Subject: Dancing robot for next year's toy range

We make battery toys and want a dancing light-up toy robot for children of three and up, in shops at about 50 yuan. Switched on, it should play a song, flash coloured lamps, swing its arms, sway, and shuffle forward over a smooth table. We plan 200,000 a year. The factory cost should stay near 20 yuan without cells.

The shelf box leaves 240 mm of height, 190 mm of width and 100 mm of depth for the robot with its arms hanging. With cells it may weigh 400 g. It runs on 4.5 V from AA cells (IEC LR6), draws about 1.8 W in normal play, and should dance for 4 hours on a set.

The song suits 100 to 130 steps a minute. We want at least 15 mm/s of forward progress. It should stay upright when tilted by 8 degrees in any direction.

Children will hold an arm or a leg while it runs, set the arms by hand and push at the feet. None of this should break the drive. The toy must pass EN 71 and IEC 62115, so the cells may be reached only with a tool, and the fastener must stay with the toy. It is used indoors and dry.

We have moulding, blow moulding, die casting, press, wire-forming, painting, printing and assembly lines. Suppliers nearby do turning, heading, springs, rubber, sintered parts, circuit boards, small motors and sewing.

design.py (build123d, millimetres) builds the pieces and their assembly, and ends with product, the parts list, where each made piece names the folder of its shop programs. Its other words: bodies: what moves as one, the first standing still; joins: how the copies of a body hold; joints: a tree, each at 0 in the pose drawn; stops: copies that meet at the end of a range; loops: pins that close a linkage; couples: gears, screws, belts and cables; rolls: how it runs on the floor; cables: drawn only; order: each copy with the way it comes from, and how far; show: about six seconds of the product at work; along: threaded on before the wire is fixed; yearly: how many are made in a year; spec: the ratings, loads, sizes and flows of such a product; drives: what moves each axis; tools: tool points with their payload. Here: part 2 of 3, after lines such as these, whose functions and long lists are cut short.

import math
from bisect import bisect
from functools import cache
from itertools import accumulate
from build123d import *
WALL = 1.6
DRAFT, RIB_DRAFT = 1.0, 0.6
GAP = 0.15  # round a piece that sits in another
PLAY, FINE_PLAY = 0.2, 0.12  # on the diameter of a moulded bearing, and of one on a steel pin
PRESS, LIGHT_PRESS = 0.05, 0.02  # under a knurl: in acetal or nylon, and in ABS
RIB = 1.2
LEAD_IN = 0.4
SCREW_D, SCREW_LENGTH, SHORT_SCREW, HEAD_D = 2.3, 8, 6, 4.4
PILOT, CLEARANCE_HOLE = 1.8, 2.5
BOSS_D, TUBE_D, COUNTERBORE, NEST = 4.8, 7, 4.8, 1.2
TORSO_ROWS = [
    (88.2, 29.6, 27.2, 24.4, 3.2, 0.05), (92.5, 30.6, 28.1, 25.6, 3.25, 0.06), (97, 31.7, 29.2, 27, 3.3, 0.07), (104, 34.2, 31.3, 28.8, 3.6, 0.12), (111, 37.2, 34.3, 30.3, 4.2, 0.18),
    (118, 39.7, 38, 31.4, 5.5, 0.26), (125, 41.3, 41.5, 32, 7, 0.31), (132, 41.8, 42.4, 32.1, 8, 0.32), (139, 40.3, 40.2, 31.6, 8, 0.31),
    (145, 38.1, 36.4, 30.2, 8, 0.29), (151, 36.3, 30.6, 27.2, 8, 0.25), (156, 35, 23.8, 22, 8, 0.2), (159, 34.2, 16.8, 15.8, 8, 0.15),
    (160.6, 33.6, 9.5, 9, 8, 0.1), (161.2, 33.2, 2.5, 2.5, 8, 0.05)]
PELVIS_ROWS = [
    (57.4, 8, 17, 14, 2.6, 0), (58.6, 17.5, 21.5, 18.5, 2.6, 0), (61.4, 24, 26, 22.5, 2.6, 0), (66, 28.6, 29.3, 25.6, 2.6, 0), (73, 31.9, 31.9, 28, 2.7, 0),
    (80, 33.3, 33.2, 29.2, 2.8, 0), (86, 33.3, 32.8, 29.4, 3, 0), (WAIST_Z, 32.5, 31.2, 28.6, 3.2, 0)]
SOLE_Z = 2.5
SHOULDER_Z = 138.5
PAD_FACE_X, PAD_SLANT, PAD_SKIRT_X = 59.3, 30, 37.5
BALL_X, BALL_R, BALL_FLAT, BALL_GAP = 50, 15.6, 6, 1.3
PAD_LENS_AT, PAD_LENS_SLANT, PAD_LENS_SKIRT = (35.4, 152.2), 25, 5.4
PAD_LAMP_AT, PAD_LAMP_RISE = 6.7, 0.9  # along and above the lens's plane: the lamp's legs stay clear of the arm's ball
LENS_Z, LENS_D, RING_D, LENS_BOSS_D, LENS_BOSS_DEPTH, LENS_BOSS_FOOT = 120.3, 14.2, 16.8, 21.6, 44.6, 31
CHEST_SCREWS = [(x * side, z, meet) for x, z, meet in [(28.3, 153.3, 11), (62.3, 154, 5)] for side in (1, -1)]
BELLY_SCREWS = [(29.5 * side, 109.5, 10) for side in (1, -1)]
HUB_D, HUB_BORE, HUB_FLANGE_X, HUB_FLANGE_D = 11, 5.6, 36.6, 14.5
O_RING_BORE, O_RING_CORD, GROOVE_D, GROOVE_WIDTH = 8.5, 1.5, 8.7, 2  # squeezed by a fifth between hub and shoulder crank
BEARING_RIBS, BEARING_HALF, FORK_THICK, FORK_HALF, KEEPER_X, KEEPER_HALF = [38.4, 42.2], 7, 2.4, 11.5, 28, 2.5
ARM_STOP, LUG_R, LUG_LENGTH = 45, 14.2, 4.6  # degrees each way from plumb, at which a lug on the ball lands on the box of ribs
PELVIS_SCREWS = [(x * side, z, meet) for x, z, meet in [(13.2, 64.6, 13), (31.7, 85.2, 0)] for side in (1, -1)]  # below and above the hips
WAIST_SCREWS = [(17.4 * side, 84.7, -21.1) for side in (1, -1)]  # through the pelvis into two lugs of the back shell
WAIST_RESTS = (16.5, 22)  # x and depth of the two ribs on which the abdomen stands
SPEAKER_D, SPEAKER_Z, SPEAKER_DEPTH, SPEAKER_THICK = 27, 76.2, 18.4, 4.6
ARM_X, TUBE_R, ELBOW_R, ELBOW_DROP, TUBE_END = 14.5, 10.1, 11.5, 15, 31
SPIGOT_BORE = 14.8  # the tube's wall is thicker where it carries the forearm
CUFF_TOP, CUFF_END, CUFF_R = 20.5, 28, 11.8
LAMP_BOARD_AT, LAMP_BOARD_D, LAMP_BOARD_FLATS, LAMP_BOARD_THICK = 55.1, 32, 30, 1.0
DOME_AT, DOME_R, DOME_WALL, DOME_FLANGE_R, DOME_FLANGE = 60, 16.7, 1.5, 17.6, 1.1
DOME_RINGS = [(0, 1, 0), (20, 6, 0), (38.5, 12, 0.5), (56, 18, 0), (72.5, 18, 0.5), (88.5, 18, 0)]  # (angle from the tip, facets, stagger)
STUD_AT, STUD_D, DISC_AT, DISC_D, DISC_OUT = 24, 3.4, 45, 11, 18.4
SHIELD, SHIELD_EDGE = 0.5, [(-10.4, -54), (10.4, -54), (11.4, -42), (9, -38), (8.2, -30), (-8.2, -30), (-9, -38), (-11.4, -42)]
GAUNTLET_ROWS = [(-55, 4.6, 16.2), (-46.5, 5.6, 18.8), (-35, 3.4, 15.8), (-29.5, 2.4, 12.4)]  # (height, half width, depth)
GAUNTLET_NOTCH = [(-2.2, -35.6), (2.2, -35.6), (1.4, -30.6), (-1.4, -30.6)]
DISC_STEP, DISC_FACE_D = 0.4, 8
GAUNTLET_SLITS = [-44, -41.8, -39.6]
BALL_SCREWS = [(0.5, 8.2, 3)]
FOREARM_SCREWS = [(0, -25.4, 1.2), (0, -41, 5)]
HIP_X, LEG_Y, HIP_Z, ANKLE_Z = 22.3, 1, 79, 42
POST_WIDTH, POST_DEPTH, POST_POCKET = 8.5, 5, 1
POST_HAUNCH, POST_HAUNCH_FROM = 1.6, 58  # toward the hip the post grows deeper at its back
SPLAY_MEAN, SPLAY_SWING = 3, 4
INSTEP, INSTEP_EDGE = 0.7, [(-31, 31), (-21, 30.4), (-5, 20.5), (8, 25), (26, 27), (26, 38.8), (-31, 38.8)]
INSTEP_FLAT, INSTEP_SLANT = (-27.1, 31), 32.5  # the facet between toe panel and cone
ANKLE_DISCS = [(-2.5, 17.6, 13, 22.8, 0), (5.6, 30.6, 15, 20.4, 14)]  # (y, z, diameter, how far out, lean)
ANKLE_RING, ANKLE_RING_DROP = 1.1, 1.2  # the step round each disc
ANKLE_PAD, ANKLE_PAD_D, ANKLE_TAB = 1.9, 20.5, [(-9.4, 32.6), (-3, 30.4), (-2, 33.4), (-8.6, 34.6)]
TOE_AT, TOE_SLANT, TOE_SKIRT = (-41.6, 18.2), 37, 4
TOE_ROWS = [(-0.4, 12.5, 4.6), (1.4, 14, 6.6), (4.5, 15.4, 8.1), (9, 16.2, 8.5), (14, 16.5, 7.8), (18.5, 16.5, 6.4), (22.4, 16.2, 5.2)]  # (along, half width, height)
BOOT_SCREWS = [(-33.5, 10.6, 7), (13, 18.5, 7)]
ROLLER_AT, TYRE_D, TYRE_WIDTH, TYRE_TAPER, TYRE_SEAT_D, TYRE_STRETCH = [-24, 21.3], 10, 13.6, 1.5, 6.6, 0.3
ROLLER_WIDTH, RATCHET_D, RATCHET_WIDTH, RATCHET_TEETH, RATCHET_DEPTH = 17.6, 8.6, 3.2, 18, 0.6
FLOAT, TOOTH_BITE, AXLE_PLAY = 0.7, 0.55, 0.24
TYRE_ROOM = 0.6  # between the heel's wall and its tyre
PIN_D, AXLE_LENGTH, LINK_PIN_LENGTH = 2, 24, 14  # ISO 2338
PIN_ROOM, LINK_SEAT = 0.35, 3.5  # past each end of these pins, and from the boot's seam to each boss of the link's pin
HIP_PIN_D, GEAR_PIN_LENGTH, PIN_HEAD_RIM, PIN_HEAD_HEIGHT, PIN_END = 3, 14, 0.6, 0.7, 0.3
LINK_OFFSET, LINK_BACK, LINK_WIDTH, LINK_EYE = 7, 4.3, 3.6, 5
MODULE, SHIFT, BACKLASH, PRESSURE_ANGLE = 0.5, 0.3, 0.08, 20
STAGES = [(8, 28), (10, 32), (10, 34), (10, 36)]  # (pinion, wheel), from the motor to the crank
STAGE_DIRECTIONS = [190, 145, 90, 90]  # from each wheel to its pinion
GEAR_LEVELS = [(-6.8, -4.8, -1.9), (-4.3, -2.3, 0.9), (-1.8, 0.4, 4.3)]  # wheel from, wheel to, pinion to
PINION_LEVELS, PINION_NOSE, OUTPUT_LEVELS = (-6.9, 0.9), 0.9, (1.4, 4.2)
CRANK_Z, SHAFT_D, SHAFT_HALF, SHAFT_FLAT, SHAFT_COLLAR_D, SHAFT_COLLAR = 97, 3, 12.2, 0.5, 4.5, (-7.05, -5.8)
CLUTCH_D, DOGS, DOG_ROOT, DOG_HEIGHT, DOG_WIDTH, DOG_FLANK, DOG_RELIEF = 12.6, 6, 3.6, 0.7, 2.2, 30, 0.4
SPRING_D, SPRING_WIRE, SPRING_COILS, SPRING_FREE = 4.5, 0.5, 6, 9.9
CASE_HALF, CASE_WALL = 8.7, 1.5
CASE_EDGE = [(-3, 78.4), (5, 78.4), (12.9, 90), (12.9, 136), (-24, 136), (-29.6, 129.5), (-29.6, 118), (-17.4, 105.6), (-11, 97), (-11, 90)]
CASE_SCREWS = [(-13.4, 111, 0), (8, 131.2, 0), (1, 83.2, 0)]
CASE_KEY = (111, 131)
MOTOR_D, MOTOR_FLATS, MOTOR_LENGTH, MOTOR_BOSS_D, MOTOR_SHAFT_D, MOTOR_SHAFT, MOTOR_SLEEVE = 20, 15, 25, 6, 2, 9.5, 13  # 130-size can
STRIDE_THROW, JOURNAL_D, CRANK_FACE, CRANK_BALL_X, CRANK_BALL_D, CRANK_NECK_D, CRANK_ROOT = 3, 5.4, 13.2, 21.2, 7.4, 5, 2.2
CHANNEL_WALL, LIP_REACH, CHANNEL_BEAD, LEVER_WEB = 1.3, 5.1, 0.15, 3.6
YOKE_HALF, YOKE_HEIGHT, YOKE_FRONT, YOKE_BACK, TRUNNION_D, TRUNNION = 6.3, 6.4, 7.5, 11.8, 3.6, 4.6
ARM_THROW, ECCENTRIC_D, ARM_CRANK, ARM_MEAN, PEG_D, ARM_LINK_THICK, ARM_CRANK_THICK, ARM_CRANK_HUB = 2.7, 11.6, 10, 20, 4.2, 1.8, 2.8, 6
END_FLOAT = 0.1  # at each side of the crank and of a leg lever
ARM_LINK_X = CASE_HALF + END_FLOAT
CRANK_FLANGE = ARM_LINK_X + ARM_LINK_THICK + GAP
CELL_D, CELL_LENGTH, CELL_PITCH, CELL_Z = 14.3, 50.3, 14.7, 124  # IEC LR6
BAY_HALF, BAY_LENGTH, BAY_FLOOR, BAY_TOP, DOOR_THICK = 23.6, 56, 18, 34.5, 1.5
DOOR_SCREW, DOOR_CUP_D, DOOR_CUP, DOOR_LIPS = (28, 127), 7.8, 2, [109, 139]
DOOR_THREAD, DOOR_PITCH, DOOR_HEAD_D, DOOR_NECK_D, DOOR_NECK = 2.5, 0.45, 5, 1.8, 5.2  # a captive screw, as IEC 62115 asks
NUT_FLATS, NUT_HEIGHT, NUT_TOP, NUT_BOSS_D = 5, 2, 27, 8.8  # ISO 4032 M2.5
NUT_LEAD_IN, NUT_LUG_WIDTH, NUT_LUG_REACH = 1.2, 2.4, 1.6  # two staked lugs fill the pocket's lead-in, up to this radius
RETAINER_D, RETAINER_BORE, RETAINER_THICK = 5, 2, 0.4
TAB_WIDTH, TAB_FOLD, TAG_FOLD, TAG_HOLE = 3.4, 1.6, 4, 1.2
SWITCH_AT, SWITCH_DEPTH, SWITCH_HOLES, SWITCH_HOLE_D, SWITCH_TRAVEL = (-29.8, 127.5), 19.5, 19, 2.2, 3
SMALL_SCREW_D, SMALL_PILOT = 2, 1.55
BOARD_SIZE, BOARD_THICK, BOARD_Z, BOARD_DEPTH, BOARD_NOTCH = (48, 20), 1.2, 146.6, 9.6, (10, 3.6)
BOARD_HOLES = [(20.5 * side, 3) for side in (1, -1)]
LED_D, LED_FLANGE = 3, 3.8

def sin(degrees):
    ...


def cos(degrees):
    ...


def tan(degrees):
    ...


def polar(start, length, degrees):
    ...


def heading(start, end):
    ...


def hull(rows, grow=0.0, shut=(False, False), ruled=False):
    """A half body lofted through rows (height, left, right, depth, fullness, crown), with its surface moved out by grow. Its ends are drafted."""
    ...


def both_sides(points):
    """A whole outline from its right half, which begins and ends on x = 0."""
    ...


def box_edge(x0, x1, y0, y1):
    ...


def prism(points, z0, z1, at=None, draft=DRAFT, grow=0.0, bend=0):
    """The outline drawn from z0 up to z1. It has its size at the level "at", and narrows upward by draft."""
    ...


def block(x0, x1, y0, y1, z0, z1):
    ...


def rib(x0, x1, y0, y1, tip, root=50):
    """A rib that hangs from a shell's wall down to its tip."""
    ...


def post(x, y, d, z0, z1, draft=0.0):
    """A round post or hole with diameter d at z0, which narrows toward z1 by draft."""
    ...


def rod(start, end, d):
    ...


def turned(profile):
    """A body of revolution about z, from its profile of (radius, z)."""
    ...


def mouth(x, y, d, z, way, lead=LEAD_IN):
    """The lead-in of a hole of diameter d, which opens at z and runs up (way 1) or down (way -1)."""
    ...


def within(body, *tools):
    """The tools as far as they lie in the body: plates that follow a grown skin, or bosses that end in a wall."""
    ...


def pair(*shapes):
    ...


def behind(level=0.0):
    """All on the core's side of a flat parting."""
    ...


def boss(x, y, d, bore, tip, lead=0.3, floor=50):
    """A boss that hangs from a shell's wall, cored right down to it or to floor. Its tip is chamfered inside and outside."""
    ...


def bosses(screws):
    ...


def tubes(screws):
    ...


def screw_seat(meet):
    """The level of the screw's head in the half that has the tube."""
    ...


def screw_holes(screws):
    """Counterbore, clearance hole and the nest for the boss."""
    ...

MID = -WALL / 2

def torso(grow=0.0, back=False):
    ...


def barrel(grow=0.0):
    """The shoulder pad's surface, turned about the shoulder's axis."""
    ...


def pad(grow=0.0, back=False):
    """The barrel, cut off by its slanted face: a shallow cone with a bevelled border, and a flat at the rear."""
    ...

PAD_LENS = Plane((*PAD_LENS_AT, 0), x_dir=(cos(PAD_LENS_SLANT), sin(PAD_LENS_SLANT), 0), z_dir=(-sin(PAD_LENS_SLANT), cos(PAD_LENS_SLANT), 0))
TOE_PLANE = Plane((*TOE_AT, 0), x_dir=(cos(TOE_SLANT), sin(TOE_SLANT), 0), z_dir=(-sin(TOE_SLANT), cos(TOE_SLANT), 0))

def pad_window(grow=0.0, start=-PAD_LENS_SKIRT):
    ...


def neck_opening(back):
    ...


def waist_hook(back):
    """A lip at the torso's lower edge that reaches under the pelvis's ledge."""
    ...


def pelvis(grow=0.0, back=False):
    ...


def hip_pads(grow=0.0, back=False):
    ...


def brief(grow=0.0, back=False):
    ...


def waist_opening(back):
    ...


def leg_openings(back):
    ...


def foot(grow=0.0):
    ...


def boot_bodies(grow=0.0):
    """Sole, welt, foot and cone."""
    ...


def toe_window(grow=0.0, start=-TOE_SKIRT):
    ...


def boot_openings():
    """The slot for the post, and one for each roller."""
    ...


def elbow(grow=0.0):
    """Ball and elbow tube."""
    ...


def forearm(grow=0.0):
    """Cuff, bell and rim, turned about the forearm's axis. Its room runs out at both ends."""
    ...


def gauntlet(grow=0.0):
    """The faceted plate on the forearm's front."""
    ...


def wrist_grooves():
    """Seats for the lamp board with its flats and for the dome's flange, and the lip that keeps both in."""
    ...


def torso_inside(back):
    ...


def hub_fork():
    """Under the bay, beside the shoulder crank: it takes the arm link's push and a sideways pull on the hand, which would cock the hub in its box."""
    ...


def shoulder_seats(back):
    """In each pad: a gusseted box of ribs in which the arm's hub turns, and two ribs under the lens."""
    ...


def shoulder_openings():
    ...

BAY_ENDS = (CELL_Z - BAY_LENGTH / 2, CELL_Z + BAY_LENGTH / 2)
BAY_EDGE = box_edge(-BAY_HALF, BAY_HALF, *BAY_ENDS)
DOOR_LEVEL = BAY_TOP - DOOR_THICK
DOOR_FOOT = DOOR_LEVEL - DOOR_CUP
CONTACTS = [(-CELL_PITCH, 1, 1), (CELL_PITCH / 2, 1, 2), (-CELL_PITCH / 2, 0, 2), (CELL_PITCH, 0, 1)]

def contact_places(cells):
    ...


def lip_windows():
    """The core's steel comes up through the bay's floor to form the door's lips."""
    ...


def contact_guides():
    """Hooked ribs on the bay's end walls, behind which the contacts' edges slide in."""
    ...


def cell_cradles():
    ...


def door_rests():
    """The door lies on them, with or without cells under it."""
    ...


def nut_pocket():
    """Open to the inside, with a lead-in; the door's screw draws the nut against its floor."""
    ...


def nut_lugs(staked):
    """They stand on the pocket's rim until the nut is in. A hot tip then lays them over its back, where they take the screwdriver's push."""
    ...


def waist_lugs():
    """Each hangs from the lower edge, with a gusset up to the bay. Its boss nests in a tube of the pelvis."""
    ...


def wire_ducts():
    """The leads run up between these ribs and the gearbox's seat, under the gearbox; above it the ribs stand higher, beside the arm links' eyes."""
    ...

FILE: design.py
def make_back(staked=True):
    with BuildPart() as part:
        add([torso(0, True), *pair(pad(0, True)), waist_hook(True)])
        add(prism(BAY_EDGE, BAY_FLOOR, BAY_TOP, BAY_TOP, DRAFT, WALL + 0.1))
        add(post(*DOOR_SCREW, NUT_BOSS_D - 0.4, DOOR_FOOT, 20, -DRAFT))
        add(torso(-WALL, True).cut(prism(BAY_EDGE, BAY_FLOOR - WALL, 40, None, -RIB_DRAFT, WALL)), mode=Mode.SUBTRACT)
        add(pair(pad(-WALL, True)), mode=Mode.SUBTRACT)
        split(bisect_by=Plane.XY)
        add([*shoulder_openings(), neck_opening(True), prism(BAY_EDGE, BAY_FLOOR, 40, draft=-RIB_DRAFT)], mode=Mode.SUBTRACT)
        add([*shoulder_seats(True), *pair(hub_fork()), *wire_ducts(), *waist_lugs()])
        add(within(behind(BAY_FLOOR - 1), *(boss(x, BOARD_Z + y, BOSS_D, PILOT, -BOARD_DEPTH, floor=SCREW_LENGTH + 4 - BOARD_DEPTH) for x, y in BOARD_HOLES)))
        # Webs tie the tubes that stand close to a wall
        webs = pair(Pos(CHEST_SCREWS[2][:2]) * Rot(0, 0, -PAD_SLANT) * rib(0, 5.4, -2.9, 2.9, 0), Pos(BELLY_SCREWS[0][:2]) * rib(-5, 0, -2.9, 2.9, BAY_FLOOR - WALL + 0.2))
        switch_bosses = [boss(SWITCH_AT[0], SWITCH_AT[1] + side * SWITCH_HOLES / 2, BOSS_D - 0.4, SMALL_PILOT, SWITCH_DEPTH) for side in (1, -1)]
        add(within(torso_inside(True), *webs, *tubes(CHEST_SCREWS + BELLY_SCREWS), *switch_bosses))
        nut_boss = post(*DOOR_SCREW, NUT_BOSS_D, NUT_TOP - NUT_HEIGHT - NUT_LEAD_IN, 50, -RIB_DRAFT) & block(BAY_HALF + WALL / 2, 50, 100, 150, 0, 50)
        add(within(torso(MID, True), nut_boss))
        add(screw_holes(CHEST_SCREWS + BELLY_SCREWS), mode=Mode.SUBTRACT)
        add([nut_pocket(), post(*DOOR_SCREW, DOOR_THREAD + PLAY, NUT_TOP, DOOR_FOOT), post(*DOOR_SCREW, RETAINER_D + PLAY, DOOR_FOOT - RETAINER_THICK - 0.1, DOOR_FOOT)], mode=Mode.SUBTRACT)
        add(nut_lugs(staked))
        add(Pos(*SWITCH_AT) * prism(box_edge(-2, 2, -2 - SWITCH_TRAVEL / 2, 2 + SWITCH_TRAVEL / 2), SWITCH_DEPTH, 40, draft=0), mode=Mode.SUBTRACT)
        # The gearbox's seat on the underside of the bay
        fence = box_edge(-CASE_HALF / 2, CASE_HALF / 2, *CASE_KEY)
        add(prism(fence, CASE_EDGE[2][0] + 0.3, BAY_FLOOR - 1, draft=0, grow=0.05 + RIB).cut(
            prism(fence, 0, BAY_FLOOR - WALL, draft=0, grow=0.05), prism(fence, CASE_EDGE[2][0], CASE_EDGE[2][0] + 0.9, CASE_EDGE[2][0] + 0.8, 45, 0.05)))
        # Inside the bay: guides, the door's rests, lips and notch, and a slot through the floor for each tab of the contacts
        add(door_rests())
        add([*contact_guides(), *cell_cradles(), *(block(-BAY_HALF - 1, -BAY_HALF + 1.5, z - 3, z + 3, DOOR_LEVEL + 0.2, BAY_TOP) for z in DOOR_LIPS)])
        add([*lip_windows(), block(BAY_HALF - 1, BAY_HALF + 3, DOOR_SCREW[1] - DOOR_CUP_D / 2 - 0.2, DOOR_SCREW[1] + DOOR_CUP_D / 2 + 0.2, DOOR_FOOT, 40)], mode=Mode.SUBTRACT)
        add([Pos(x, BAY_ENDS[end]) * Rot(0, 0, 180 * end) * block(at - TAB_WIDTH / 2 - 0.3, at + TAB_WIDTH / 2 + 0.3, 0, 1, BAY_FLOOR - WALL - 0.1, BAY_FLOOR + 1)
             for x, end, cells in CONTACTS for at in contact_places(cells)], mode=Mode.SUBTRACT)
    return part.part


def make_battery_door():
    with BuildPart() as part:
        with BuildSketch(Plane.XY.offset(DOOR_LEVEL)):
            with Locations((0, CELL_Z)):
                RectangleRounded(2 * BAY_HALF, BAY_LENGTH, 1)
            with Locations((DOOR_SCREW[0] - 3, DOOR_SCREW[1])):
                SlotCenterToCenter(6, DOOR_CUP_D)
            with Locations(*((-BAY_HALF, z) for z in DOOR_LIPS)):
                Rectangle(3.6, 6.6, mode=Mode.SUBTRACT)
        extrude(amount=DOOR_THICK)
        # The screw's head lies sunk in a cup
        add(post(*DOOR_SCREW, DOOR_CUP_D, DOOR_LEVEL, DOOR_FOOT, DRAFT))
        add([post(*DOOR_SCREW, DOOR_HEAD_D + 0.4, BAY_TOP - DOOR_CUP, 40, -DRAFT), post(*DOOR_SCREW, DOOR_THREAD + PLAY, DOOR_FOOT, 40)], mode=Mode.SUBTRACT)
        add([block(-BAY_HALF + 0.2, -BAY_HALF + 4, z - 2.8, z + 2.8, DOOR_LEVEL - 1.1, DOOR_LEVEL + 0.1) for z in DOOR_LIPS])
        # Two ribs stiffen it and keep the cells in their places
        add([prism(box_edge(x - 0.6, x + 0.6, CELL_Z - 22, CELL_Z + 22), DOOR_LEVEL - 2.8, DOOR_LEVEL + 0.2, draft=-DRAFT) for x in (-CELL_PITCH / 2, CELL_PITCH / 2)])
    return part.part


def make_lens_ring():
    with BuildPart() as part:
        add([post(0, 0, RING_D, 0, WALL + 0.3), post(0, 0, RING_D + 1.6, -1, 0)])
        Hole(LENS_D / 2 + 0.05)
    return part.part


def make_chest_lens():
    with BuildPart() as part:
        with BuildSketch(Plane.XZ):
            with BuildLine():
                crown = TangentArc((0, WALL + 2.4), (LENS_D / 2 - 0.05, WALL + 0.2), tangent=(1, 0))
                under = TangentArc((0, WALL + 0.9), (LENS_D / 2 - 1.3, WALL - 0.8), tangent=(1, 0))
                Polyline(crown @ 1, (LENS_D / 2, -1), (RING_D / 2 - 0.03, -1), (RING_D / 2, -2.1), (LENS_D / 2 - 1.2, -2.1), under @ 1)
                Line(under @ 0, crown @ 0)
            make_face()
        revolve(axis=Axis.Z)
    return part.part


def in_lens(shape):
    return PAD_LENS.to_local_coords(shape)


def make_shoulder_lens():
    with BuildPart() as part:
        add(in_lens(barrel(0.3)) & pad_window(-GAP))
        # A flange at each side lies under the pad's wall, on its ribs
        add(in_lens(barrel(-WALL - GAP)) & block(3, 21, -25, 25, -PAD_LENS_SKIRT, -PAD_LENS_SKIRT + 1.2))
        add(in_lens(barrel(0.3 - 1.4)) & pad_window(-GAP - 1.3, -PAD_LENS_SKIRT - 1), mode=Mode.SUBTRACT)
        add(in_lens(barrel(-0.4)) & post(PAD_LAMP_AT, 0, LED_D + 2.2, PAD_LAMP_RISE + 1, 12, -DRAFT))
        add(post(PAD_LAMP_AT, 0, LED_D + 0.1, PAD_LAMP_RISE + 1, PAD_LAMP_RISE + 5.6), mode=Mode.SUBTRACT)
    return part.part


# ---------------------------------------------------------------- Pelvis


@cache
def pelvis_inside(back):
    return behind().fuse(pelvis(MID, back), hip_pads(MID, back)).fuse(*brief(MID, back))


def pelvis_shell(back):
    """With the bosses in which the hip yokes swing, a web under each, and in the front half webs that tie the upper screw bosses to the wall."""
    face = (YOKE_BACK + LEG_Y if back else YOKE_FRONT - LEG_Y) + GAP
    web = rib(HIP_X - RIB / 2, HIP_X + RIB / 2, PELVIS_ROWS[0][0], HIP_Z - TRUNNION_D / 2 - 0.9, face + 0.5)
    x, y, _ = PELVIS_SCREWS[2]
    tie = rib(x + PILOT / 2 + 0.4, x + 8, y - 1.6, y + 2, 0.02)
    with BuildPart() as part:
        add([pelvis(0, back), hip_pads(0, back)])
        add(brief(0, back))
        add([pelvis(-WALL, back), hip_pads(-WALL, back)], mode=Mode.SUBTRACT)
        add(brief(-WALL, back), mode=Mode.SUBTRACT)
        split(bisect_by=Plane.XY)
        add([waist_opening(back), *leg_openings(back)], mode=Mode.SUBTRACT)
        add(within(pelvis_inside(back), *pair(boss(HIP_X, HIP_Z, TRUNNION_D + 2.8, TRUNNION_D + FINE_PLAY, face, 0.5), web, *([] if back else [tie]))))
    return part.part


def make_pelvis_front():
    x, tip = WAIST_RESTS
    top = TORSO_ROWS[0][0] + tip * tan(RIB_DRAFT) - 0.02
    with BuildPart() as part:
        add(pelvis_shell(False))
        add(within(pelvis_inside(False), *bosses(PELVIS_SCREWS), *pair(rib(x - RIB / 2, x + RIB / 2, top - 6, top, tip))))
    return part.part


def grille():
    holes = [(0, SPEAKER_Z), *(polar((0, SPEAKER_Z), 4 * ring, 60 * k / ring) for ring in (1, 2) for k in range(6 * ring))]
    return [post(x, z, 2.4, SPEAKER_DEPTH, 33, DRAFT) for x, z in holes]


def make_pelvis_rear():
    with BuildPart() as part:
        add(pelvis_shell(True))
        seat = post(0, SPEAKER_Z, SPEAKER_D + 2.2, SPEAKER_DEPTH - 1.6, 50, -DRAFT).cut(
            post(0, SPEAKER_Z, SPEAKER_D + PLAY, SPEAKER_DEPTH, 0, -DRAFT), post(0, SPEAKER_Z, SPEAKER_D - 1.4, SPEAKER_DEPTH - 1, 50, DRAFT),
            rib(-20, 20, TORSO_ROWS[0][0] - 1, 100, 0, 60))
        x, y, meet = WAIST_SCREWS[0]
        tie = Pos(x, y) * Rot(0, 0, heading((x, y), (HIP_X, HIP_Z))) * rib(2.8, 5, -1.4, 1.4, 0.4 - meet)
        add(within(pelvis_inside(True), seat, *tubes(PELVIS_SCREWS + WAIST_SCREWS), *pair(tie)))
        add(screw_holes(PELVIS_SCREWS + WAIST_SCREWS), mode=Mode.SUBTRACT)
        add(grille(), mode=Mode.SUBTRACT)
    return part.part


# ---------------------------------------------------------------- Arms

HUB_TIP = CRANK_FLANGE - BALL_X
GROOVE_AT = HUB_TIP + ARM_CRANK_HUB / 2


def hub_bore():
    return rod((HUB_TIP - 2, 0, 0), (0, 0, 0), HUB_BORE)


def stop_lug():
    """A wedge under the hub; at either end of the arm's travel one of its flanks lies flat on the box of ribs."""
    apex, end = (BEARING_HALF + GAP) / cos(ARM_STOP), -BALL_FLAT - LUG_LENGTH
    wedge = Plane.YZ * prism([(-apex, 0), (-apex - 8 * tan(ARM_STOP), 8), (-apex - 8 * tan(ARM_STOP), -8)], end - 1, 0, draft=0)
    return wedge & rod((end - 1, 0, 0), (0, 0, 0), 2 * LUG_R) & prism(box_edge(end, WALL / 2 - BALL_FLAT, -20, 0), -1, 9, 0)


def upper_arm_shell():
    flange = HUB_FLANGE_X - BALL_X
    with BuildPart() as part:
        with BuildSketch(Plane.XY):
            Polygon((HUB_TIP, 0), (0, 0), (0, HUB_D / 2), (HUB_TIP + 0.5, HUB_D / 2), (HUB_TIP, HUB_D / 2 - 0.5), align=None)
            with Locations((GROOVE_AT, GROOVE_D / 2)):
                Rectangle(GROOVE_WIDTH, HUB_D, align=(Align.CENTER, Align.MIN), mode=Mode.SUBTRACT)
        revolve(axis=Axis.X)
        add([elbow(), stop_lug(), rod((flange - 1, 0, 0), (flange + WALL + 1, 0, 0), HUB_FLANGE_D) & prism(box_edge(flange, flange + WALL, -9, 9), -1, 9, 0)])
        add([elbow(-WALL), hub_bore(), prism(box_edge(HUB_TIP - 3, HUB_TIP, -8, 8), -1, 8, 0, -DRAFT)], mode=Mode.SUBTRACT)
        with BuildSketch(Plane.XZ.offset(TUBE_END)):
            with Locations((ARM_X, 0)):
                Circle(TUBE_R + MID)
                Circle(SPIGOT_BORE / 2, mode=Mode.SUBTRACT)
        extrude(amount=ELBOW_DROP + 1 - TUBE_END)
        split(bisect_by=Plane.XY)
        # The wall is doubled behind the lug, and in the crook between lug and elbow
        add(within(elbow_inside(), rib(1 - BALL_FLAT, ARM_X - TUBE_R + 2 * WALL, -CUFF_TOP, 2.4 * WALL - BALL_R, 0), rib(0.9 - BALL_FLAT, 2 * WALL - BALL_FLAT, -BALL_R, -HUB_BORE / 2 - 1, 0)))
        # The forearm's upper screw tube passes through here and keys the two together
        add(post(ARM_X, FOREARM_SCREWS[0][1], TUBE_D + 0.4, 0, 12), mode=Mode.SUBTRACT)
    return part.part


@cache
def elbow_inside():
    return behind().fuse(elbow(MID))


def make_upper_arm_boss_half():
    with BuildPart() as part:
        add(upper_arm_shell())
        add(within(elbow_inside(), *bosses(BALL_SCREWS)))
    return part.part


def make_upper_arm_screw_half():
    with BuildPart() as part:
        add(upper_arm_shell())
        add(within(elbow_inside(), *tubes(BALL_SCREWS)))
        add(screw_holes(BALL_SCREWS), mode=Mode.SUBTRACT)
        mirror(about=Plane.YZ, mode=Mode.REPLACE)
    return part.part


def side_discs(grow=0.0):
    """The two slightly crowned discs at the wrist, each with a raised face."""
    with BuildPart() as part:
        with BuildSketch(Plane((0, -DISC_AT, 0), x_dir=(1, 0, 0), z_dir=(0, 1, 0))):
            face = [(DISC_OUT + grow, 0)] if grow else [(DISC_OUT + DISC_STEP, 0), (DISC_OUT + DISC_STEP - 0.2, DISC_FACE_D / 2 - 0.2), (DISC_OUT - 0.24, DISC_FACE_D / 2)]
            Polygon((10, 0), *face, (DISC_OUT + grow - 0.3, DISC_D / 2 + grow - 0.6), (DISC_OUT + grow - 0.9, DISC_D / 2 + grow), (10, DISC_D / 2 + grow), align=None)
        revolve(axis=Axis((0, -DISC_AT, 0), (1, 0, 0)))
    return pair(part.part.solid())


@cache
def forearm_inside(front):
    return behind().fuse(forearm(MID), *side_discs(MID), *([gauntlet(MID)] if front else []))


def forearm_shell(front):
    studs = [(CUFF_R, 0), (-CUFF_R, 0)] + [(0, CUFF_R)] * front
    with BuildPart() as part:
        add([forearm(), *side_discs(), *(Pos(x, -STUD_AT, z) * Rot(90, 0, 0) * Solid.make_sphere(STUD_D / 2) for x, z in studs)])
        add(within(forearm(SHIELD), prism(SHIELD_EDGE, 0, 20, 10)))
        if front:
            add(gauntlet())
            add([block(-2.4, 2.4, at - 0.5, at + 0.5, GAUNTLET_ROWS[1][2] - 0.5 - (at - GAUNTLET_ROWS[1][0]) * 0.26, 22) for at in GAUNTLET_SLITS], mode=Mode.SUBTRACT)
            add(prism(GAUNTLET_NOTCH, 10, 22, draft=-DRAFT).cut(Pos(0, 0, -0.5) * gauntlet()), mode=Mode.SUBTRACT)
            add(gauntlet(-WALL - 0.4), mode=Mode.SUBTRACT)
        add([forearm(-WALL), *side_discs(-WALL), *wrist_grooves()], mode=Mode.SUBTRACT)
        split(bisect_by=Plane.XY)
    return part.part


def make_forearm_front():
    with BuildPart() as part:
        add(forearm_shell(True))
        add(within(forearm_inside(True), *bosses(FOREARM_SCREWS)))
    return part.part


def make_forearm_rear():
    with BuildPart() as part:
        add(forearm_shell(False))
        add(within(forearm_inside(False), *tubes(FOREARM_SCREWS)))
        add(screw_holes(FOREARM_SCREWS), mode=Mode.SUBTRACT)
    return part.part


DOME_FOOT = LAMP_BOARD_AT + LAMP_BOARD_THICK - DOME_AT


def make_dome():
    """A ball lens of flat facets, with its middle at the origin and its tip toward +z."""
    with BuildPart() as part:
        add(block(-20, 20, -20, 20, DOME_FOOT + DOME_FLANGE, 20))
        for tilt, count, stagger in DOME_RINGS:
            for turn in (360 * (k + stagger) / count for k in range(count)):
                facet = Vector(sin(tilt) * cos(turn), sin(tilt) * sin(turn), cos(tilt))
                split(bisect_by=Plane(facet * DOME_R, z_dir=facet), keep=Keep.BOTTOM)
        add(post(0, 0, 2 * DOME_FLANGE_R, DOME_FOOT, DOME_FOOT + DOME_FLANGE))
        add(dome_room(-DOME_WALL), mode=Mode.SUBTRACT)
    return part.part


def dome_room(grow):
    radius = DOME_R + grow
    with BuildPart() as part:
        with BuildSketch(Plane.XZ):
            with BuildLine():
                arc = CenterArc((0, 0), radius, 2, 88)
                Polyline(arc @ 1, (0, DOME_FOOT - 1), (radius + 0.18, DOME_FOOT - 1), arc @ 0)
            make_face()
        revolve(axis=Axis.Z)
    return part.part


# ---------------------------------------------------------------- Boots

ANKLE_BOSS_D = BOSS_D + 0.2
LEVER_SIDE = POST_WIDTH / 2 + END_FLOAT
BOOT_SEATS = [(0, ANKLE_Z, LEVER_SIDE + WALL), *((y, z, screw_seat(meet)) for y, z, meet in BOOT_SCREWS)]


def ankle_discs(grow=0.0):
    return [Pos(y, z, out + grow) * Rot(-lean, 0, 0) * post(0, 0, d + 2 * grow, 0, grow - 9, -lean - 2) for y, z, d, out, lean in ANKLE_DISCS]


@cache
def ankle_pad(grow=0.0):
    y, z = ANKLE_DISCS[1][:2]
    return within(foot(ANKLE_PAD + grow), post(y, z + grow / 2, ANKLE_PAD_D + 3 * grow, 6, 25, DRAFT))


def pawl(y):
    """The tooth ahead of a roller's ratchet: square below, where it locks, and sloped above."""
    tip, axis = y - RATCHET_D / 2 - FLOAT + TOOTH_BITE, TYRE_D / 2
    points = [(tip - 3.2, SOLE_Z + 1), (tip - 1.4, SOLE_Z + 1), (tip - 1.4, axis - 0.4), (tip, axis - 0.2), (tip, axis + 0.15), (tip - 1.4, axis + 0.95), (tip - 3.2, axis + 0.95)]
    return prism(points, ROLLER_WIDTH / 2 - RATCHET_WIDTH + 0.2, 25, draft=-RIB_DRAFT)


def heel_recess():
    """In the heel's wall, so that the stretched tyre runs free with its axle at the back of the slot."""
    return post(ROLLER_AT[1], TYRE_D / 2, TYRE_D + 2 * TYRE_ROOM, 0, ROLLER_WIDTH / 2 + PLAY, DRAFT)


def axle_slot(y):
    """The axle floats in it; drawn forward, the roller's ratchet meets the pawl."""
    start = ROLLER_WIDTH / 2 + PLAY - 0.05
    with BuildPart() as part:
        for lead, depth, taper in ((0, AXLE_LENGTH / 2 + PIN_ROOM - start, DRAFT), (0.5, 0.6, 45)):
            with BuildSketch(Plane.XY.offset(start)):
                with Locations((y - FLOAT / 2, TYRE_D / 2)):
                    SlotOverall(PIN_D + FLOAT + AXLE_PLAY + 2 * lead, PIN_D + AXLE_PLAY + 2 * lead)
            extrude(amount=depth, taper=taper)
    return part.part.solid()


@cache
def boot_inside(outer, grow=MID):
    with BuildPart() as part:
        for body in [*boot_bodies(grow), *([*ankle_pad(grow - 0.4), *ankle_discs(grow)] if outer else []), behind()]:
            add(body)
    return part.part


def boot_shell(outer):
    """With the seats that both halves have: for the toe panel, the link's pin and the rollers' axles."""
    facet = Plane((*INSTEP_FLAT, 0), z_dir=(-sin(INSTEP_SLANT), cos(INSTEP_SLANT), tan(DRAFT))) * block(-40, 40, -40, 40, 0, 5)
    with BuildPart() as part:
        for body in boot_bodies():
            add(body)
        add(within(foot(INSTEP).cut(facet), prism(INSTEP_EDGE, -3, 25, 15)))
        if outer:
            add(ankle_pad())
            add(within(foot(ANKLE_PAD - 0.5), prism(ANKLE_TAB, 6, 25, 15)))
            add(ankle_discs())
            add([Pos(y, z, out) * Rot(-lean, 0, 0) * post(0, 0, d + 2 * ANKLE_RING, -ANKLE_RING_DROP, -5, -lean - 2) for y, z, d, out, lean in ANKLE_DISCS])
            add([Pos(y, z, out) * Rot(-lean, 0, 0) * post(0, 0, d - 4.4, -0.5, 1, -30) for y, z, d, out, lean in ANKLE_DISCS], mode=Mode.SUBTRACT)
            add(ankle_discs(-WALL - 0.4), mode=Mode.SUBTRACT)
            add(ankle_pad(-WALL), mode=Mode.SUBTRACT)
        for room in boot_bodies(-WALL):
            add(room, mode=Mode.SUBTRACT)
        split(bisect_by=Plane.XY)
        add([TOE_PLANE * toe_window(), *boot_openings()], mode=Mode.SUBTRACT)
        add(heel_recess(), mode=Mode.SUBTRACT)
        seats = [post(LINK_OFFSET, ANKLE_Z, PIN_D + 2, LINK_SEAT, 50, -RIB_DRAFT)]
        seats += [Pos(TOE_AT) * Rot(0, 0, TOE_SLANT) * rib(along, along + 2.4, -TOE_SKIRT - 1.3, -TOE_SKIRT - 0.15, 4) for along in (-1, 20)]
        for y in ROLLER_AT:
            coring = prism(box_edge(y - FLOAT - 0.7, y + 0.7, TYRE_D / 2 - 0.7, TYRE_D / 2 + 0.7), 0, 25, AXLE_LENGTH / 2, RIB_DRAFT)
            seats += [rib(y - FLOAT - 2.3, y + 2.3, SOLE_Z + 1, TYRE_D / 2 + 2.3, ROLLER_WIDTH / 2 + PLAY).cut(coring), *([pawl(y)] if outer else [])]
        add(within(boot_inside(outer), *seats))
        add([axle_slot(y) for y in ROLLER_AT], mode=Mode.SUBTRACT)
        add([post(LINK_OFFSET, ANKLE_Z, PIN_D + 0.05, 0, LINK_PIN_LENGTH / 2 + PIN_ROOM), mouth(LINK_OFFSET, ANKLE_Z, PIN_D + 0.05, LINK_SEAT, 1)], mode=Mode.SUBTRACT)
    return part.part


@cache
def outer_boot():
    """Its ankle boss reaches through the lever's eye."""
    with BuildPart() as part:
        add(boot_shell(True))
        add(within(boot_inside(True), *bosses(BOOT_SCREWS), boss(0, ANKLE_Z, TUBE_D - 0.2, PILOT - 0.2, LEVER_SIDE)))
        add([post(0, ANKLE_Z, ANKLE_BOSS_D, LEVER_SIDE + 0.4, LEAD_IN - LEVER_SIDE, RIB_DRAFT), post(0, ANKLE_Z, ANKLE_BOSS_D - 0.2, LEAD_IN - LEVER_SIDE, -LEVER_SIDE, 45)])
        add([post(0, ANKLE_Z, PILOT, -LEVER_SIDE, LEVER_SIDE + 0.5, RIB_DRAFT), mouth(0, ANKLE_Z, PILOT, -LEVER_SIDE, 1, 0.3)], mode=Mode.SUBTRACT)
    return part.part


@cache
def inner_boot():
    with BuildPart() as part:
        add(boot_shell(False))
        add(within(boot_inside(False), *tubes(BOOT_SCREWS), post(0, ANKLE_Z, TUBE_D, LEVER_SIDE, 50, -RIB_DRAFT)))
        add([*screw_holes(BOOT_SCREWS), post(0, ANKLE_Z, COUNTERBORE, LEVER_SIDE + WALL, 30, -RIB_DRAFT), post(0, ANKLE_Z, CLEARANCE_HOLE, 0, 10)], mode=Mode.SUBTRACT)
    return part.part


def mirror_image(shape):
    with BuildPart() as part:
        add(shape)
        mirror(about=Plane.YZ, mode=Mode.REPLACE)
    return part.part


def make_left_boot_outer():
    return outer_boot()


def make_left_boot_inner():
    return mirror_image(inner_boot())

def make_right_boot_outer():
    return mirror_image(outer_boot())


def make_right_boot_inner():
    return inner_boot()


def toe_cap(grow=0.0):
    rows = [(along, -width, width, height, 3, 0) for along, width, height in TOE_ROWS]
    return Pos(0, 0, -TOE_SKIRT) * Rot(0, 0, -90) * hull(rows, grow)


def make_toe_panel():
    with BuildPart() as part:
        add(toe_cap() & toe_window(-GAP))
        # A tab at each end lies under the boot's wall
        add([block(-2.1, 1.5, -7, 7, -TOE_SKIRT, -TOE_SKIRT + 1.1), block(20.5, 24, -7, 7, -TOE_SKIRT, -TOE_SKIRT + 2.6)])
        add(toe_cap(-WALL) & toe_window(-GAP - 1.3, -TOE_SKIRT - 1), mode=Mode.SUBTRACT)
    return part.part


# ---------------------------------------------------------------- Drive

# Shafts from the motor's to the crank's, as (y, z)
SHAFTS = [(LEG_Y, CRANK_Z)]
for (_pinion, _wheel), _direction in zip(STAGES[::-1], STAGE_DIRECTIONS[::-1]):
    SHAFTS.insert(0, polar(SHAFTS[0], MODULE * (_pinion + _wheel) / 2, _direction))
MOTOR_AT, MOTOR_END = SHAFTS[0], -CASE_HALF - MOTOR_LENGTH
REDUCTION = math.prod(wheel / pinion for pinion, wheel in STAGES)
CASE_ROOM = CASE_HALF - CASE_WALL


def toothed(teeth, shift):
    """An involute outline with a tooth on +x."""
    pitch = MODULE * teeth / 2
    base, root, tip = pitch * cos(PRESSURE_ANGLE), pitch - MODULE * (1.25 - shift), pitch + MODULE * (0.95 + shift)
    thick = MODULE * (math.pi / 2 + 2 * shift * tan(PRESSURE_ANGLE)) - BACKLASH / 2

    def involute(radius):
        angle = math.acos(min(base / radius, 1))
        return math.tan(angle) - angle

    start = max(base, root)
    radii = [start, start + (tip - start) * 0.45, tip]
    flank = [(r, math.degrees(thick / 2 / pitch + involute(pitch) - involute(r))) for r in radii]
    edges = []
    for middle in (360 * k / teeth for k in range(teeth)):
        up, down = ([polar((0, 0), r, middle + way * angle) for r, angle in flank] for way in (-1, 1))
        feet = [polar((0, 0), root, middle + angle) for angle in (-flank[0][1], flank[0][1], 360 / teeth - flank[0][1])]
        edges += [Edge.make_three_point_arc(*up), Edge.make_line(up[2], down[2]), Edge.make_three_point_arc(*down[::-1]), Edge.make_line(feet[1], feet[2])]
        if base > root:
            edges += [Edge.make_line(feet[0], up[0]), Edge.make_line(down[0], feet[1])]
    return Face(Wire(edges))


def teeth_between(teeth, shift, z0, z1):
    return Solid.extrude(Pos(0, 0, z0) * toothed(teeth, shift), (0, 0, z1 - z0))


def make_pinion():
    """It is pressed on until the motor's shaft meets the floor of its bore."""
    with BuildPart() as part:
        add([teeth_between(STAGES[0][0], SHIFT, *PINION_LEVELS), post(0, 0, MOTOR_SHAFT_D + 0.9, PINION_LEVELS[1], PINION_LEVELS[1] + PINION_NOSE, 10)])
        add([post(0, 0, MOTOR_SHAFT_D - PRESS, PINION_LEVELS[0], MOTOR_SHAFT - CASE_HALF), mouth(0, 0, MOTOR_SHAFT_D - PRESS, PINION_LEVELS[0], 1, 0.2)], mode=Mode.SUBTRACT)
    return part.part


def compound_gear(stage):
    bottom, middle, top = GEAR_LEVELS[stage]
    with BuildPart() as part:
        add([teeth_between(STAGES[stage][1], -SHIFT, bottom, middle), teeth_between(STAGES[stage + 1][0], SHIFT, middle, top)])
        Hole((PIN_D + FINE_PLAY) / 2)
        add(mouth(0, 0, PIN_D + FINE_PLAY, top, -1, 0.3), mode=Mode.SUBTRACT)
    return part.part


def make_first_gear():
    return compound_gear(0)


def make_second_gear():
    return compound_gear(1)


def make_third_gear():
    return compound_gear(2)


def dogs(relief=0.0):
    """Radial dogs with sloping flanks, which ride out of the clutch hub when a limb is held. With relief: their pockets, which touch them on the flanks only."""
    low, high = OUTPUT_LEVELS[1] - 0.1, OUTPUT_LEVELS[1] + DOG_HEIGHT + relief / 2
    top = DOG_WIDTH / 2 - (high - low) * tan(DOG_FLANK)
    dog = Plane.YZ * prism([(-DOG_WIDTH / 2, low), (DOG_WIDTH / 2, low), (top, high), (-top, high)], DOG_ROOT - relief, CLUTCH_D / 2 + 0.3, draft=0)
    return [Rot(0, 0, 360 * k / DOGS) * dog for k in range(DOGS)]


def flatted_bore(z0, z1, facing):
    """A press fit on an end of the crank shaft, which enters at z0 with its flat facing that way."""
    d = SHAFT_D - PRESS
    flat = d / 2 - SHAFT_FLAT
    land = Plane.XZ * prism([(flat + LEAD_IN, z0 - 0.1), (d, z0 - 0.1), (d, z1 + 1), (flat, z1 + 1), (flat, z0 + LEAD_IN - 0.1)], -d, d, draft=0)
    return Rot(0, 0, facing) * post(0, 0, d, z0, z1).fuse(mouth(0, 0, d, z0, 1, 0.3)).cut(land).solid()


HUB_LEVELS = (OUTPUT_LEVELS[1] + 0.05, CASE_ROOM - GAP)
CRANK_ANGLE = {1: 270, -1: 90}  # of each ball and of the flat that clocks it, from +y toward +z


def make_output_gear():
    with BuildPart() as part:
        add([teeth_between(STAGES[-1][1], -SHIFT, *OUTPUT_LEVELS), *dogs()])
        Hole((SHAFT_D + FINE_PLAY) / 2)
        add(mouth(0, 0, SHAFT_D + FINE_PLAY, OUTPUT_LEVELS[0], 1, 0.3), mode=Mode.SUBTRACT)
    return part.part


def make_clutch_hub():
    """It is pressed home against the end of the shaft's flat."""
    with BuildPart() as part:
        add(post(0, 0, CLUTCH_D, *HUB_LEVELS))
        add([*dogs(DOG_RELIEF), flatted_bore(*HUB_LEVELS, CRANK_ANGLE[1])], mode=Mode.SUBTRACT)
    return part.part


SPRING_FITTED = OUTPUT_LEVELS[0] - SHAFT_COLLAR[1]


def make_clutch_spring():
    """The room that its coils take up."""
    with BuildPart() as part:
        add(post(0, 0, SPRING_D, 0, SPRING_FITTED))
        Hole(SPRING_D / 2 - SPRING_WIRE)
    return part.part


SHAFT_PROFILE = [(0, -SHAFT_HALF), (SHAFT_D / 2 - PIN_END, -SHAFT_HALF), (SHAFT_D / 2, PIN_END - SHAFT_HALF), (SHAFT_D / 2, SHAFT_COLLAR[0]), (SHAFT_COLLAR_D / 2, SHAFT_COLLAR[0]),
                 (SHAFT_COLLAR_D / 2, SHAFT_COLLAR[1]), (SHAFT_D / 2, SHAFT_COLLAR[1]), (SHAFT_D / 2, SHAFT_HALF - PIN_END), (SHAFT_D / 2 - PIN_END, SHAFT_HALF), (0, SHAFT_HALF)]
SHAFT_FLATS = {1: (HUB_LEVELS[0], SHAFT_HALF), -1: (-SHAFT_HALF, SHAFT_COLLAR[0])}


def make_crank_shaft():
    """A flat at each end, half a turn apart, times the two cranks; the longer one also drives the clutch hub."""
    with BuildPart() as part:
        add(turned(SHAFT_PROFILE))
        for side, levels in SHAFT_FLATS.items():
            add(Rot(0, 0, CRANK_ANGLE[side]) * block(SHAFT_D / 2 - SHAFT_FLAT, SHAFT_D, -SHAFT_D, SHAFT_D, *levels), mode=Mode.SUBTRACT)
    return part.part


def make_gear_pin():
    """Knurled at its upper end, where it stands in the gearbox's left half."""
    with BuildPart() as part:
        add(post(0, 0, PIN_D, CASE_ROOM - GEAR_PIN_LENGTH, CASE_ROOM))
        chamfer(part.edges().filter_by(GeomType.CIRCLE), PIN_END)
    return part.part


def motor_section(z0, z1, grow=0.0, draft=0.0):
    return post(0, 0, MOTOR_D + 2 * grow, z0, z1, draft) & prism(box_edge(-15, 15, -MOTOR_FLATS / 2, MOTOR_FLATS / 2), z0, z1, None, draft, grow)


def case_body(grow=0.0):
    return prism(CASE_EDGE, grow, CASE_HALF + grow, 0, DRAFT, grow)


def case_shell(pin_ends):
    """A tray with the key that sits in the back shell, the bearing of a crank disc's journal, and a boss up to each gear."""
    with BuildPart() as part:
        add(case_body())
        add(prism(box_edge(CASE_EDGE[2][0] - 1, BAY_FLOOR - WALL, *CASE_KEY), 0, CASE_HALF / 2, draft=RIB_DRAFT))
        add(case_body(-CASE_WALL), mode=Mode.SUBTRACT)
        add([post(*at, PIN_D + 2, end, CASE_ROOM + 0.5, -RIB_DRAFT) for at, end in pin_ends])
        add([post(*SHAFTS[-1], JOURNAL_D + GAP, 0, CASE_HALF), mouth(*SHAFTS[-1], JOURNAL_D + GAP, CASE_HALF, -1, 0.3)], mode=Mode.SUBTRACT)
        add([mouth(*at, PIN_D, end, 1) for at, end in pin_ends], mode=Mode.SUBTRACT)
    return part.part


def make_gearbox_left():
    """The gears' pins are pressed into this half."""
    ends = [(at, levels[2] + GAP) for at, levels in zip(SHAFTS[1:], GEAR_LEVELS)]
    with BuildPart() as part:
        add(case_shell(ends))
        add(within(behind(CASE_ROOM + 0.5), *tubes(CASE_SCREWS)))
        add([*screw_holes(CASE_SCREWS), *(post(*at, PIN_D - LIGHT_PRESS, end, CASE_ROOM) for at, end in ends)], mode=Mode.SUBTRACT)
    return part.part


def make_gearbox_right():
    """With the motor's sleeve."""
    ends = [(at, -levels[0] + GAP) for at, levels in zip(SHAFTS[2:], GEAR_LEVELS[1:])]
    with BuildPart() as part:
        add(case_shell(ends))
        add(within(behind(CASE_ROOM + 0.5), *bosses(CASE_SCREWS)))
        add(Pos(*MOTOR_AT) * motor_section(CASE_HALF - 0.5, CASE_HALF + MOTOR_SLEEVE, 1.7, DRAFT))
        add([Pos(*MOTOR_AT) * motor_section(CASE_HALF, CASE_HALF + MOTOR_SLEEVE + 1, GAP / 2, -DRAFT), post(*MOTOR_AT, MOTOR_BOSS_D + PLAY, 0, CASE_HALF + 1)], mode=Mode.SUBTRACT)
        add([post(*at, PIN_D + 0.05, end, CASE_ROOM) for at, end in ends], mode=Mode.SUBTRACT)
        mirror(about=Plane.YZ, mode=Mode.REPLACE)
    return part.part


CRANK_RISE = CRANK_Z - HIP_Z


def make_left_crank_disc():
    """Its ball leads the leg; an eccentric a quarter turn on swings the arm. Its journal runs in the gearbox's wall, and stops on the clutch hub or the shaft's collar."""
    start, neck = HUB_LEVELS[1], CRANK_NECK_D / 2
    with BuildPart() as part:
        add(turned([(0, start), (JOURNAL_D / 2 - 0.2, start), (JOURNAL_D / 2, start + 0.2), (JOURNAL_D / 2, ARM_LINK_X), (0, ARM_LINK_X)]))
        add([post(0, ARM_THROW, ECCENTRIC_D, ARM_LINK_X, CRANK_FLANGE), post(0, ARM_THROW, ECCENTRIC_D + 2, CRANK_FLANGE, CRANK_FLANGE + RIB)])
        with BuildSketch(Plane.XY.offset(CRANK_FLANGE)):
            with Locations((STRIDE_THROW / 2, 0)):
                SlotCenterToCenter(STRIDE_THROW, CRANK_BALL_D + 0.1)
        extrude(amount=CRANK_FACE - CRANK_FLANGE)
        add(Pos(STRIDE_THROW, 0) * turned([(0, CRANK_FACE), (neck + 0.9, CRANK_FACE), (neck, CRANK_FACE + CRANK_ROOT), (neck, CRANK_BALL_X), (0, CRANK_BALL_X)]))
        with Locations((STRIDE_THROW, 0, CRANK_BALL_X)):
            Sphere(CRANK_BALL_D / 2)
        add([flatted_bore(start, SHAFT_HALF + 0.1, 0), post(STRIDE_THROW, 0, 2, CRANK_FACE, 30, -RIB_DRAFT)], mode=Mode.SUBTRACT)
    return part.part


def make_right_crank_disc():
    return mirror_image(make_left_crank_disc())


def yoke_window(reach=YOKE_HEIGHT):
    return Plane.XZ * prism(box_edge(-LEVER_SIDE, LEVER_SIDE, WALL - YOKE_BACK + 0.3, YOKE_FRONT - WALL - 0.3), -reach, reach, 0, -RIB_DRAFT)


def yoke_holes():
    """In one side, for the hip pin and the link's pin."""
    return [Plane.YZ * post(0, z, d - PRESS, LEVER_SIDE - 0.5, 12).fuse(mouth(0, z, d - PRESS, YOKE_HALF - 0.05, -1, 0.3)) for z, d in ((0, HIP_PIN_D), (-LINK_OFFSET, PIN_D))]


def make_hip_yoke():
    """A ring round the leg's two pivots; it swings sideways on its trunnions."""
    with BuildPart() as part:
        for end in (YOKE_FRONT, -YOKE_BACK):
            way = math.copysign(1, end)
            add(prism(box_edge(-YOKE_HALF, YOKE_HALF, -YOKE_HEIGHT / 2, YOKE_HEIGHT / 2), *sorted((0, end)), 0, way * RIB_DRAFT))
            add(turned([(r, end + way * z) for r, z in ((0, 0), (TRUNNION_D / 2, 0), (TRUNNION_D / 2 - 0.04, TRUNNION - 1.2), (TRUNNION_D / 2 - 1, TRUNNION), (0, TRUNNION))]))
        add([yoke_window(), *pair(*yoke_holes())], mode=Mode.SUBTRACT)
    return part.part


def yoke_pin(d):
    """Knurled under its head, where it bites into the yoke."""
    with BuildPart() as part:
        Cylinder(d / 2, 2 * YOKE_HALF)
        chamfer(part.edges().sort_by(Axis.Z)[0], PIN_END)
        add(post(0, 0, d + 2 * PIN_HEAD_RIM, YOKE_HALF, YOKE_HALF + PIN_HEAD_HEIGHT))
    return part.part


def make_hip_pin():
    return yoke_pin(HIP_PIN_D)


def make_upper_link_pin():
    return yoke_pin(PIN_D)


LEG_LENGTH = HIP_Z - ANKLE_Z


def lever_groove(reach=8):
    """In the post's back, for the parallel link. Through the haunch it runs on toward the hip."""
    side = LINK_WIDTH / 2 + GAP
    return Plane.YZ * prism(box_edge(3.7 - LEG_LENGTH, -3.3, -side, side), 0.1, reach, draft=-RIB_DRAFT).fuse(prism(box_edge(-5, -1.2, -side, side), 2.9, reach, 0.1, -RIB_DRAFT))


def lever_pockets(reach=8):
    """In the post's front; diagonal ribs stand between them."""
    side, pockets = POST_WIDTH / 2 - RIB, []
    for top in (-14.5, -23.5):
        pockets += [[(top - 7.8, -side), (top - 1, side), (top - 7.8, side)], [(top - 6.8, -side), (top, -side), (top, side)]]
    return [Plane.YZ * prism(points, -reach, POST_POCKET - POST_DEPTH / 2, draft=0, grow=-0.12) for points in pockets]


# The crank's ball at the bottom and the top of its stroke, as the lever sees it. The channel between the two leans, so the leg splays as the ball sinks.
SPLAY = {side: SPLAY_MEAN + side * SPLAY_SWING for side in (1, -1)}
BALL_LOW, BALL_HIGH = (Vector(0, CRANK_RISE - side * STRIDE_THROW, CRANK_BALL_X - HIP_X).rotate(Axis.X, SPLAY[side]) for side in (1, -1))
CHANNEL = Plane(BALL_LOW, x_dir=(1, 0, 0), z_dir=BALL_HIGH - BALL_LOW)
CHANNEL_R = (CRANK_BALL_D + PLAY) / 2
CHANNEL_FOOT, LIPS_TOP, CHANNEL_TOP = BALL_LOW.Y - CHANNEL_R - 0.5, BALL_HIGH.Y + 0.8, BALL_HIGH.Y + 3.2


def channel(grow=0.0):
    """A round-bottomed bar on the line of the ball's stroke."""
    with BuildPart() as part:
        with BuildSketch(Plane.XZ):
            with BuildLine():
                bottom = CenterArc((0, -0.4), CHANNEL_R + grow, -90, 90)
                Polyline(bottom @ 1, (CHANNEL_R + grow, 13), (0, 13), bottom @ 0)
            make_face()
        revolve(axis=Axis.Z)
    return CHANNEL * Rot(0, 0, 90) * part.part.solid()


def channel_slit():
    """On the crank's side: between two lips for the ball's neck, and full width above them."""
    neck, full = CRANK_NECK_D / 2 + 0.25, CHANNEL_R + 0.05
    edge = both_sides([(0, CHANNEL_FOOT), (neck, CHANNEL_FOOT), (neck, LIPS_TOP), (full, LIPS_TOP), (full, 30), (0, 30)])
    lands = block(-6, 6, LIPS_TOP + 0.1, 30, -10, 5) & CHANNEL * block(-6, 6, 2.1, 15, -15, 20)
    return (prism(edge, -10, 5, 0, RIB_DRAFT) & CHANNEL * block(-5, 5, 0, 15, -15, 20)).fuse(lands)


def channel_windows(past=0.0):
    """On the far side, where the mould reaches in to form the lips."""
    window = prism(box_edge(1.4, CHANNEL_R + 0.08, CHANNEL_FOOT + 0.05, LIPS_TOP + 0.1), -5, 30, 0, -RIB_DRAFT)
    land = block(2, 7, CHANNEL_FOOT + 0.1, LIPS_TOP, -5, 30) & CHANNEL * block(0, 7, -40, -2.1, -30, 20)
    return pair((window & CHANNEL * block(-5, 5, -40, past + 0.05, -30, 20)).fuse(land))


def make_left_leg_lever():
    """Its channel holds the crank's ball, which snaps in past two beads; below the hip it is the post that shows. The lips are cut back to clear the crank's web."""
    side, back = POST_DEPTH / 2, POST_DEPTH / 2 + POST_HAUNCH
    shank = [(-side, -LEG_LENGTH), (side, -LEG_LENGTH), (side, POST_HAUNCH_FROM - HIP_Z), (back, -6), (back - 0.8, 0), (-side, 0)]
    bead = block(CRANK_BALL_D / 2 - CHANNEL_BEAD, CHANNEL_R + 0.3, CHANNEL_TOP - 0.8, CHANNEL_TOP, -10, 10) & channel(0.6) & CHANNEL * block(-6, 6, -10, 2.1, -15, 20)
    with BuildPart() as part:
        with BuildSketch():
            Polygon(*both_sides([(0, 0), (3, 0), (6.2, CHANNEL_FOOT - 1.5), (6.2, BALL_LOW.Y), (4, BALL_HIGH.Y - 1), (0, BALL_HIGH.Y - 1)]), align=None)
        extrude(amount=LEVER_WEB / 2, both=True)
        add(channel(CHANNEL_WALL) & block(-8, 8, 0, CHANNEL_TOP, -LIP_REACH, 10))
        for way in (1, -1):
            add([post(0, 0, HIP_PIN_D + 4, 0, way * POST_WIDTH / 2, DRAFT), post(0, -LEG_LENGTH, ANKLE_BOSS_D + 3.4, 0, way * POST_WIDTH / 2, DRAFT)])
            add(prism(shank, *sorted((0, way * POST_WIDTH / 2)), 0, way * DRAFT))
        add([channel(), channel_slit(), *channel_windows()], mode=Mode.SUBTRACT)
        add(pair(bead.solid()))
        add([post(0, y, d + FINE_PLAY, 0, end, -DRAFT) for y, d in ((0, HIP_PIN_D), (-LEG_LENGTH, ANKLE_BOSS_D)) for end in (5, -5)], mode=Mode.SUBTRACT)
        add([mouth(0, y, d + 0.25, POST_WIDTH / 2, -1, 0.3) for y, d in ((0, HIP_PIN_D), (-LEG_LENGTH, ANKLE_BOSS_D))], mode=Mode.SUBTRACT)
        add([lever_groove(), *lever_pockets()], mode=Mode.SUBTRACT)
    return part.part


def make_right_leg_lever():
    return mirror_image(make_left_leg_lever())


def make_parallel_link():
    """Keeps the sole level. Between its eyes it is cranked forward into the lever's groove."""
    upper = [(-6.6, -8.2), (-3.4, -4.2), (-1.4, -0.6), (2, -1.2), (LINK_BACK - LINK_OFFSET, -8.6)]
    with BuildPart() as part:
        with BuildSketch():
            Polygon(*upper[::-1], *((x, -LEG_LENGTH - y) for x, y in upper), align=None)
            with Locations((0, 0), (0, -LEG_LENGTH)):
                Circle(LINK_EYE / 2)
                Circle((PIN_D + FINE_PLAY) / 2, mode=Mode.SUBTRACT)
        extrude(amount=LINK_WIDTH / 2, both=True)
        add([mouth(0, y, PIN_D + FINE_PLAY, way * LINK_WIDTH / 2, -way, 0.3) for y in (0, -LEG_LENGTH) for way in (1, -1)], mode=Mode.SUBTRACT)
    return part.part


def crank_tip(swing):
    """Where a shoulder crank's eye stands when its arm hangs so far forward of plumb."""
    return polar((0, SHOULDER_Z), ARM_CRANK, -swing)


ARM_LINK = round(math.dist(SHAFTS[-1], crank_tip(ARM_MEAN)), 1)
PEG_END = ARM_LINK_THICK + GAP + ARM_CRANK_THICK + END_FLOAT


def make_arm_link():
    """It runs along the gearbox's wall, behind the eccentric's flange. Its peg turns in the shoulder crank, where a washer-head screw keeps it."""
    with BuildPart() as part:
        with BuildSketch():
            with Locations((ARM_LINK / 2, 0)):
                Rectangle(ARM_LINK, 5.4)
            with Locations((ARM_LINK, 0)):
                Circle(PEG_D / 2 + 1.2)
            Circle(ECCENTRIC_D / 2 + 1.6)
            Circle((ECCENTRIC_D + PLAY) / 2, mode=Mode.SUBTRACT)
        extrude(amount=ARM_LINK_THICK)
        add(Pos(ARM_LINK, 0) * turned([(0, 0), (PEG_D / 2, 0), (PEG_D / 2, PEG_END - 0.3), (PEG_D / 2 - 0.3, PEG_END), (0, PEG_END)]))
        add([post(ARM_LINK, 0, SMALL_PILOT, 0, PEG_END), mouth(ARM_LINK, 0, SMALL_PILOT, PEG_END, -1, 0.2), mouth(0, 0, ECCENTRIC_D + PLAY, ARM_LINK_THICK, -1, 0.3)], mode=Mode.SUBTRACT)
    return part.part


def make_shoulder_crank():
    """Its ring grips the O-ring on the arm's hub and holds the hub's halves together; its eye takes the arm link's peg."""
    with BuildPart() as part:
        with BuildSketch():
            with Locations((ARM_CRANK / 2, 0)):
                SlotCenterToCenter(ARM_CRANK, PEG_D + 3.2)
        extrude(amount=ARM_CRANK_THICK)
        add(post(0, 0, HUB_D + 3.6, 0, ARM_CRANK_HUB, DRAFT))
        add([post(0, 0, HUB_D + FINE_PLAY, 0, ARM_CRANK_HUB), post(0, 0, HUB_D + 0.8, ARM_CRANK_HUB, ARM_CRANK_HUB - 1.2, 20), post(ARM_CRANK, 0, PEG_D + PLAY, 0, ARM_CRANK_THICK)], mode=Mode.SUBTRACT)
    return part.part


RATCHET_LEVELS = (ROLLER_WIDTH / 2 - 0.3 - RATCHET_WIDTH, ROLLER_WIDTH / 2 - 0.3)
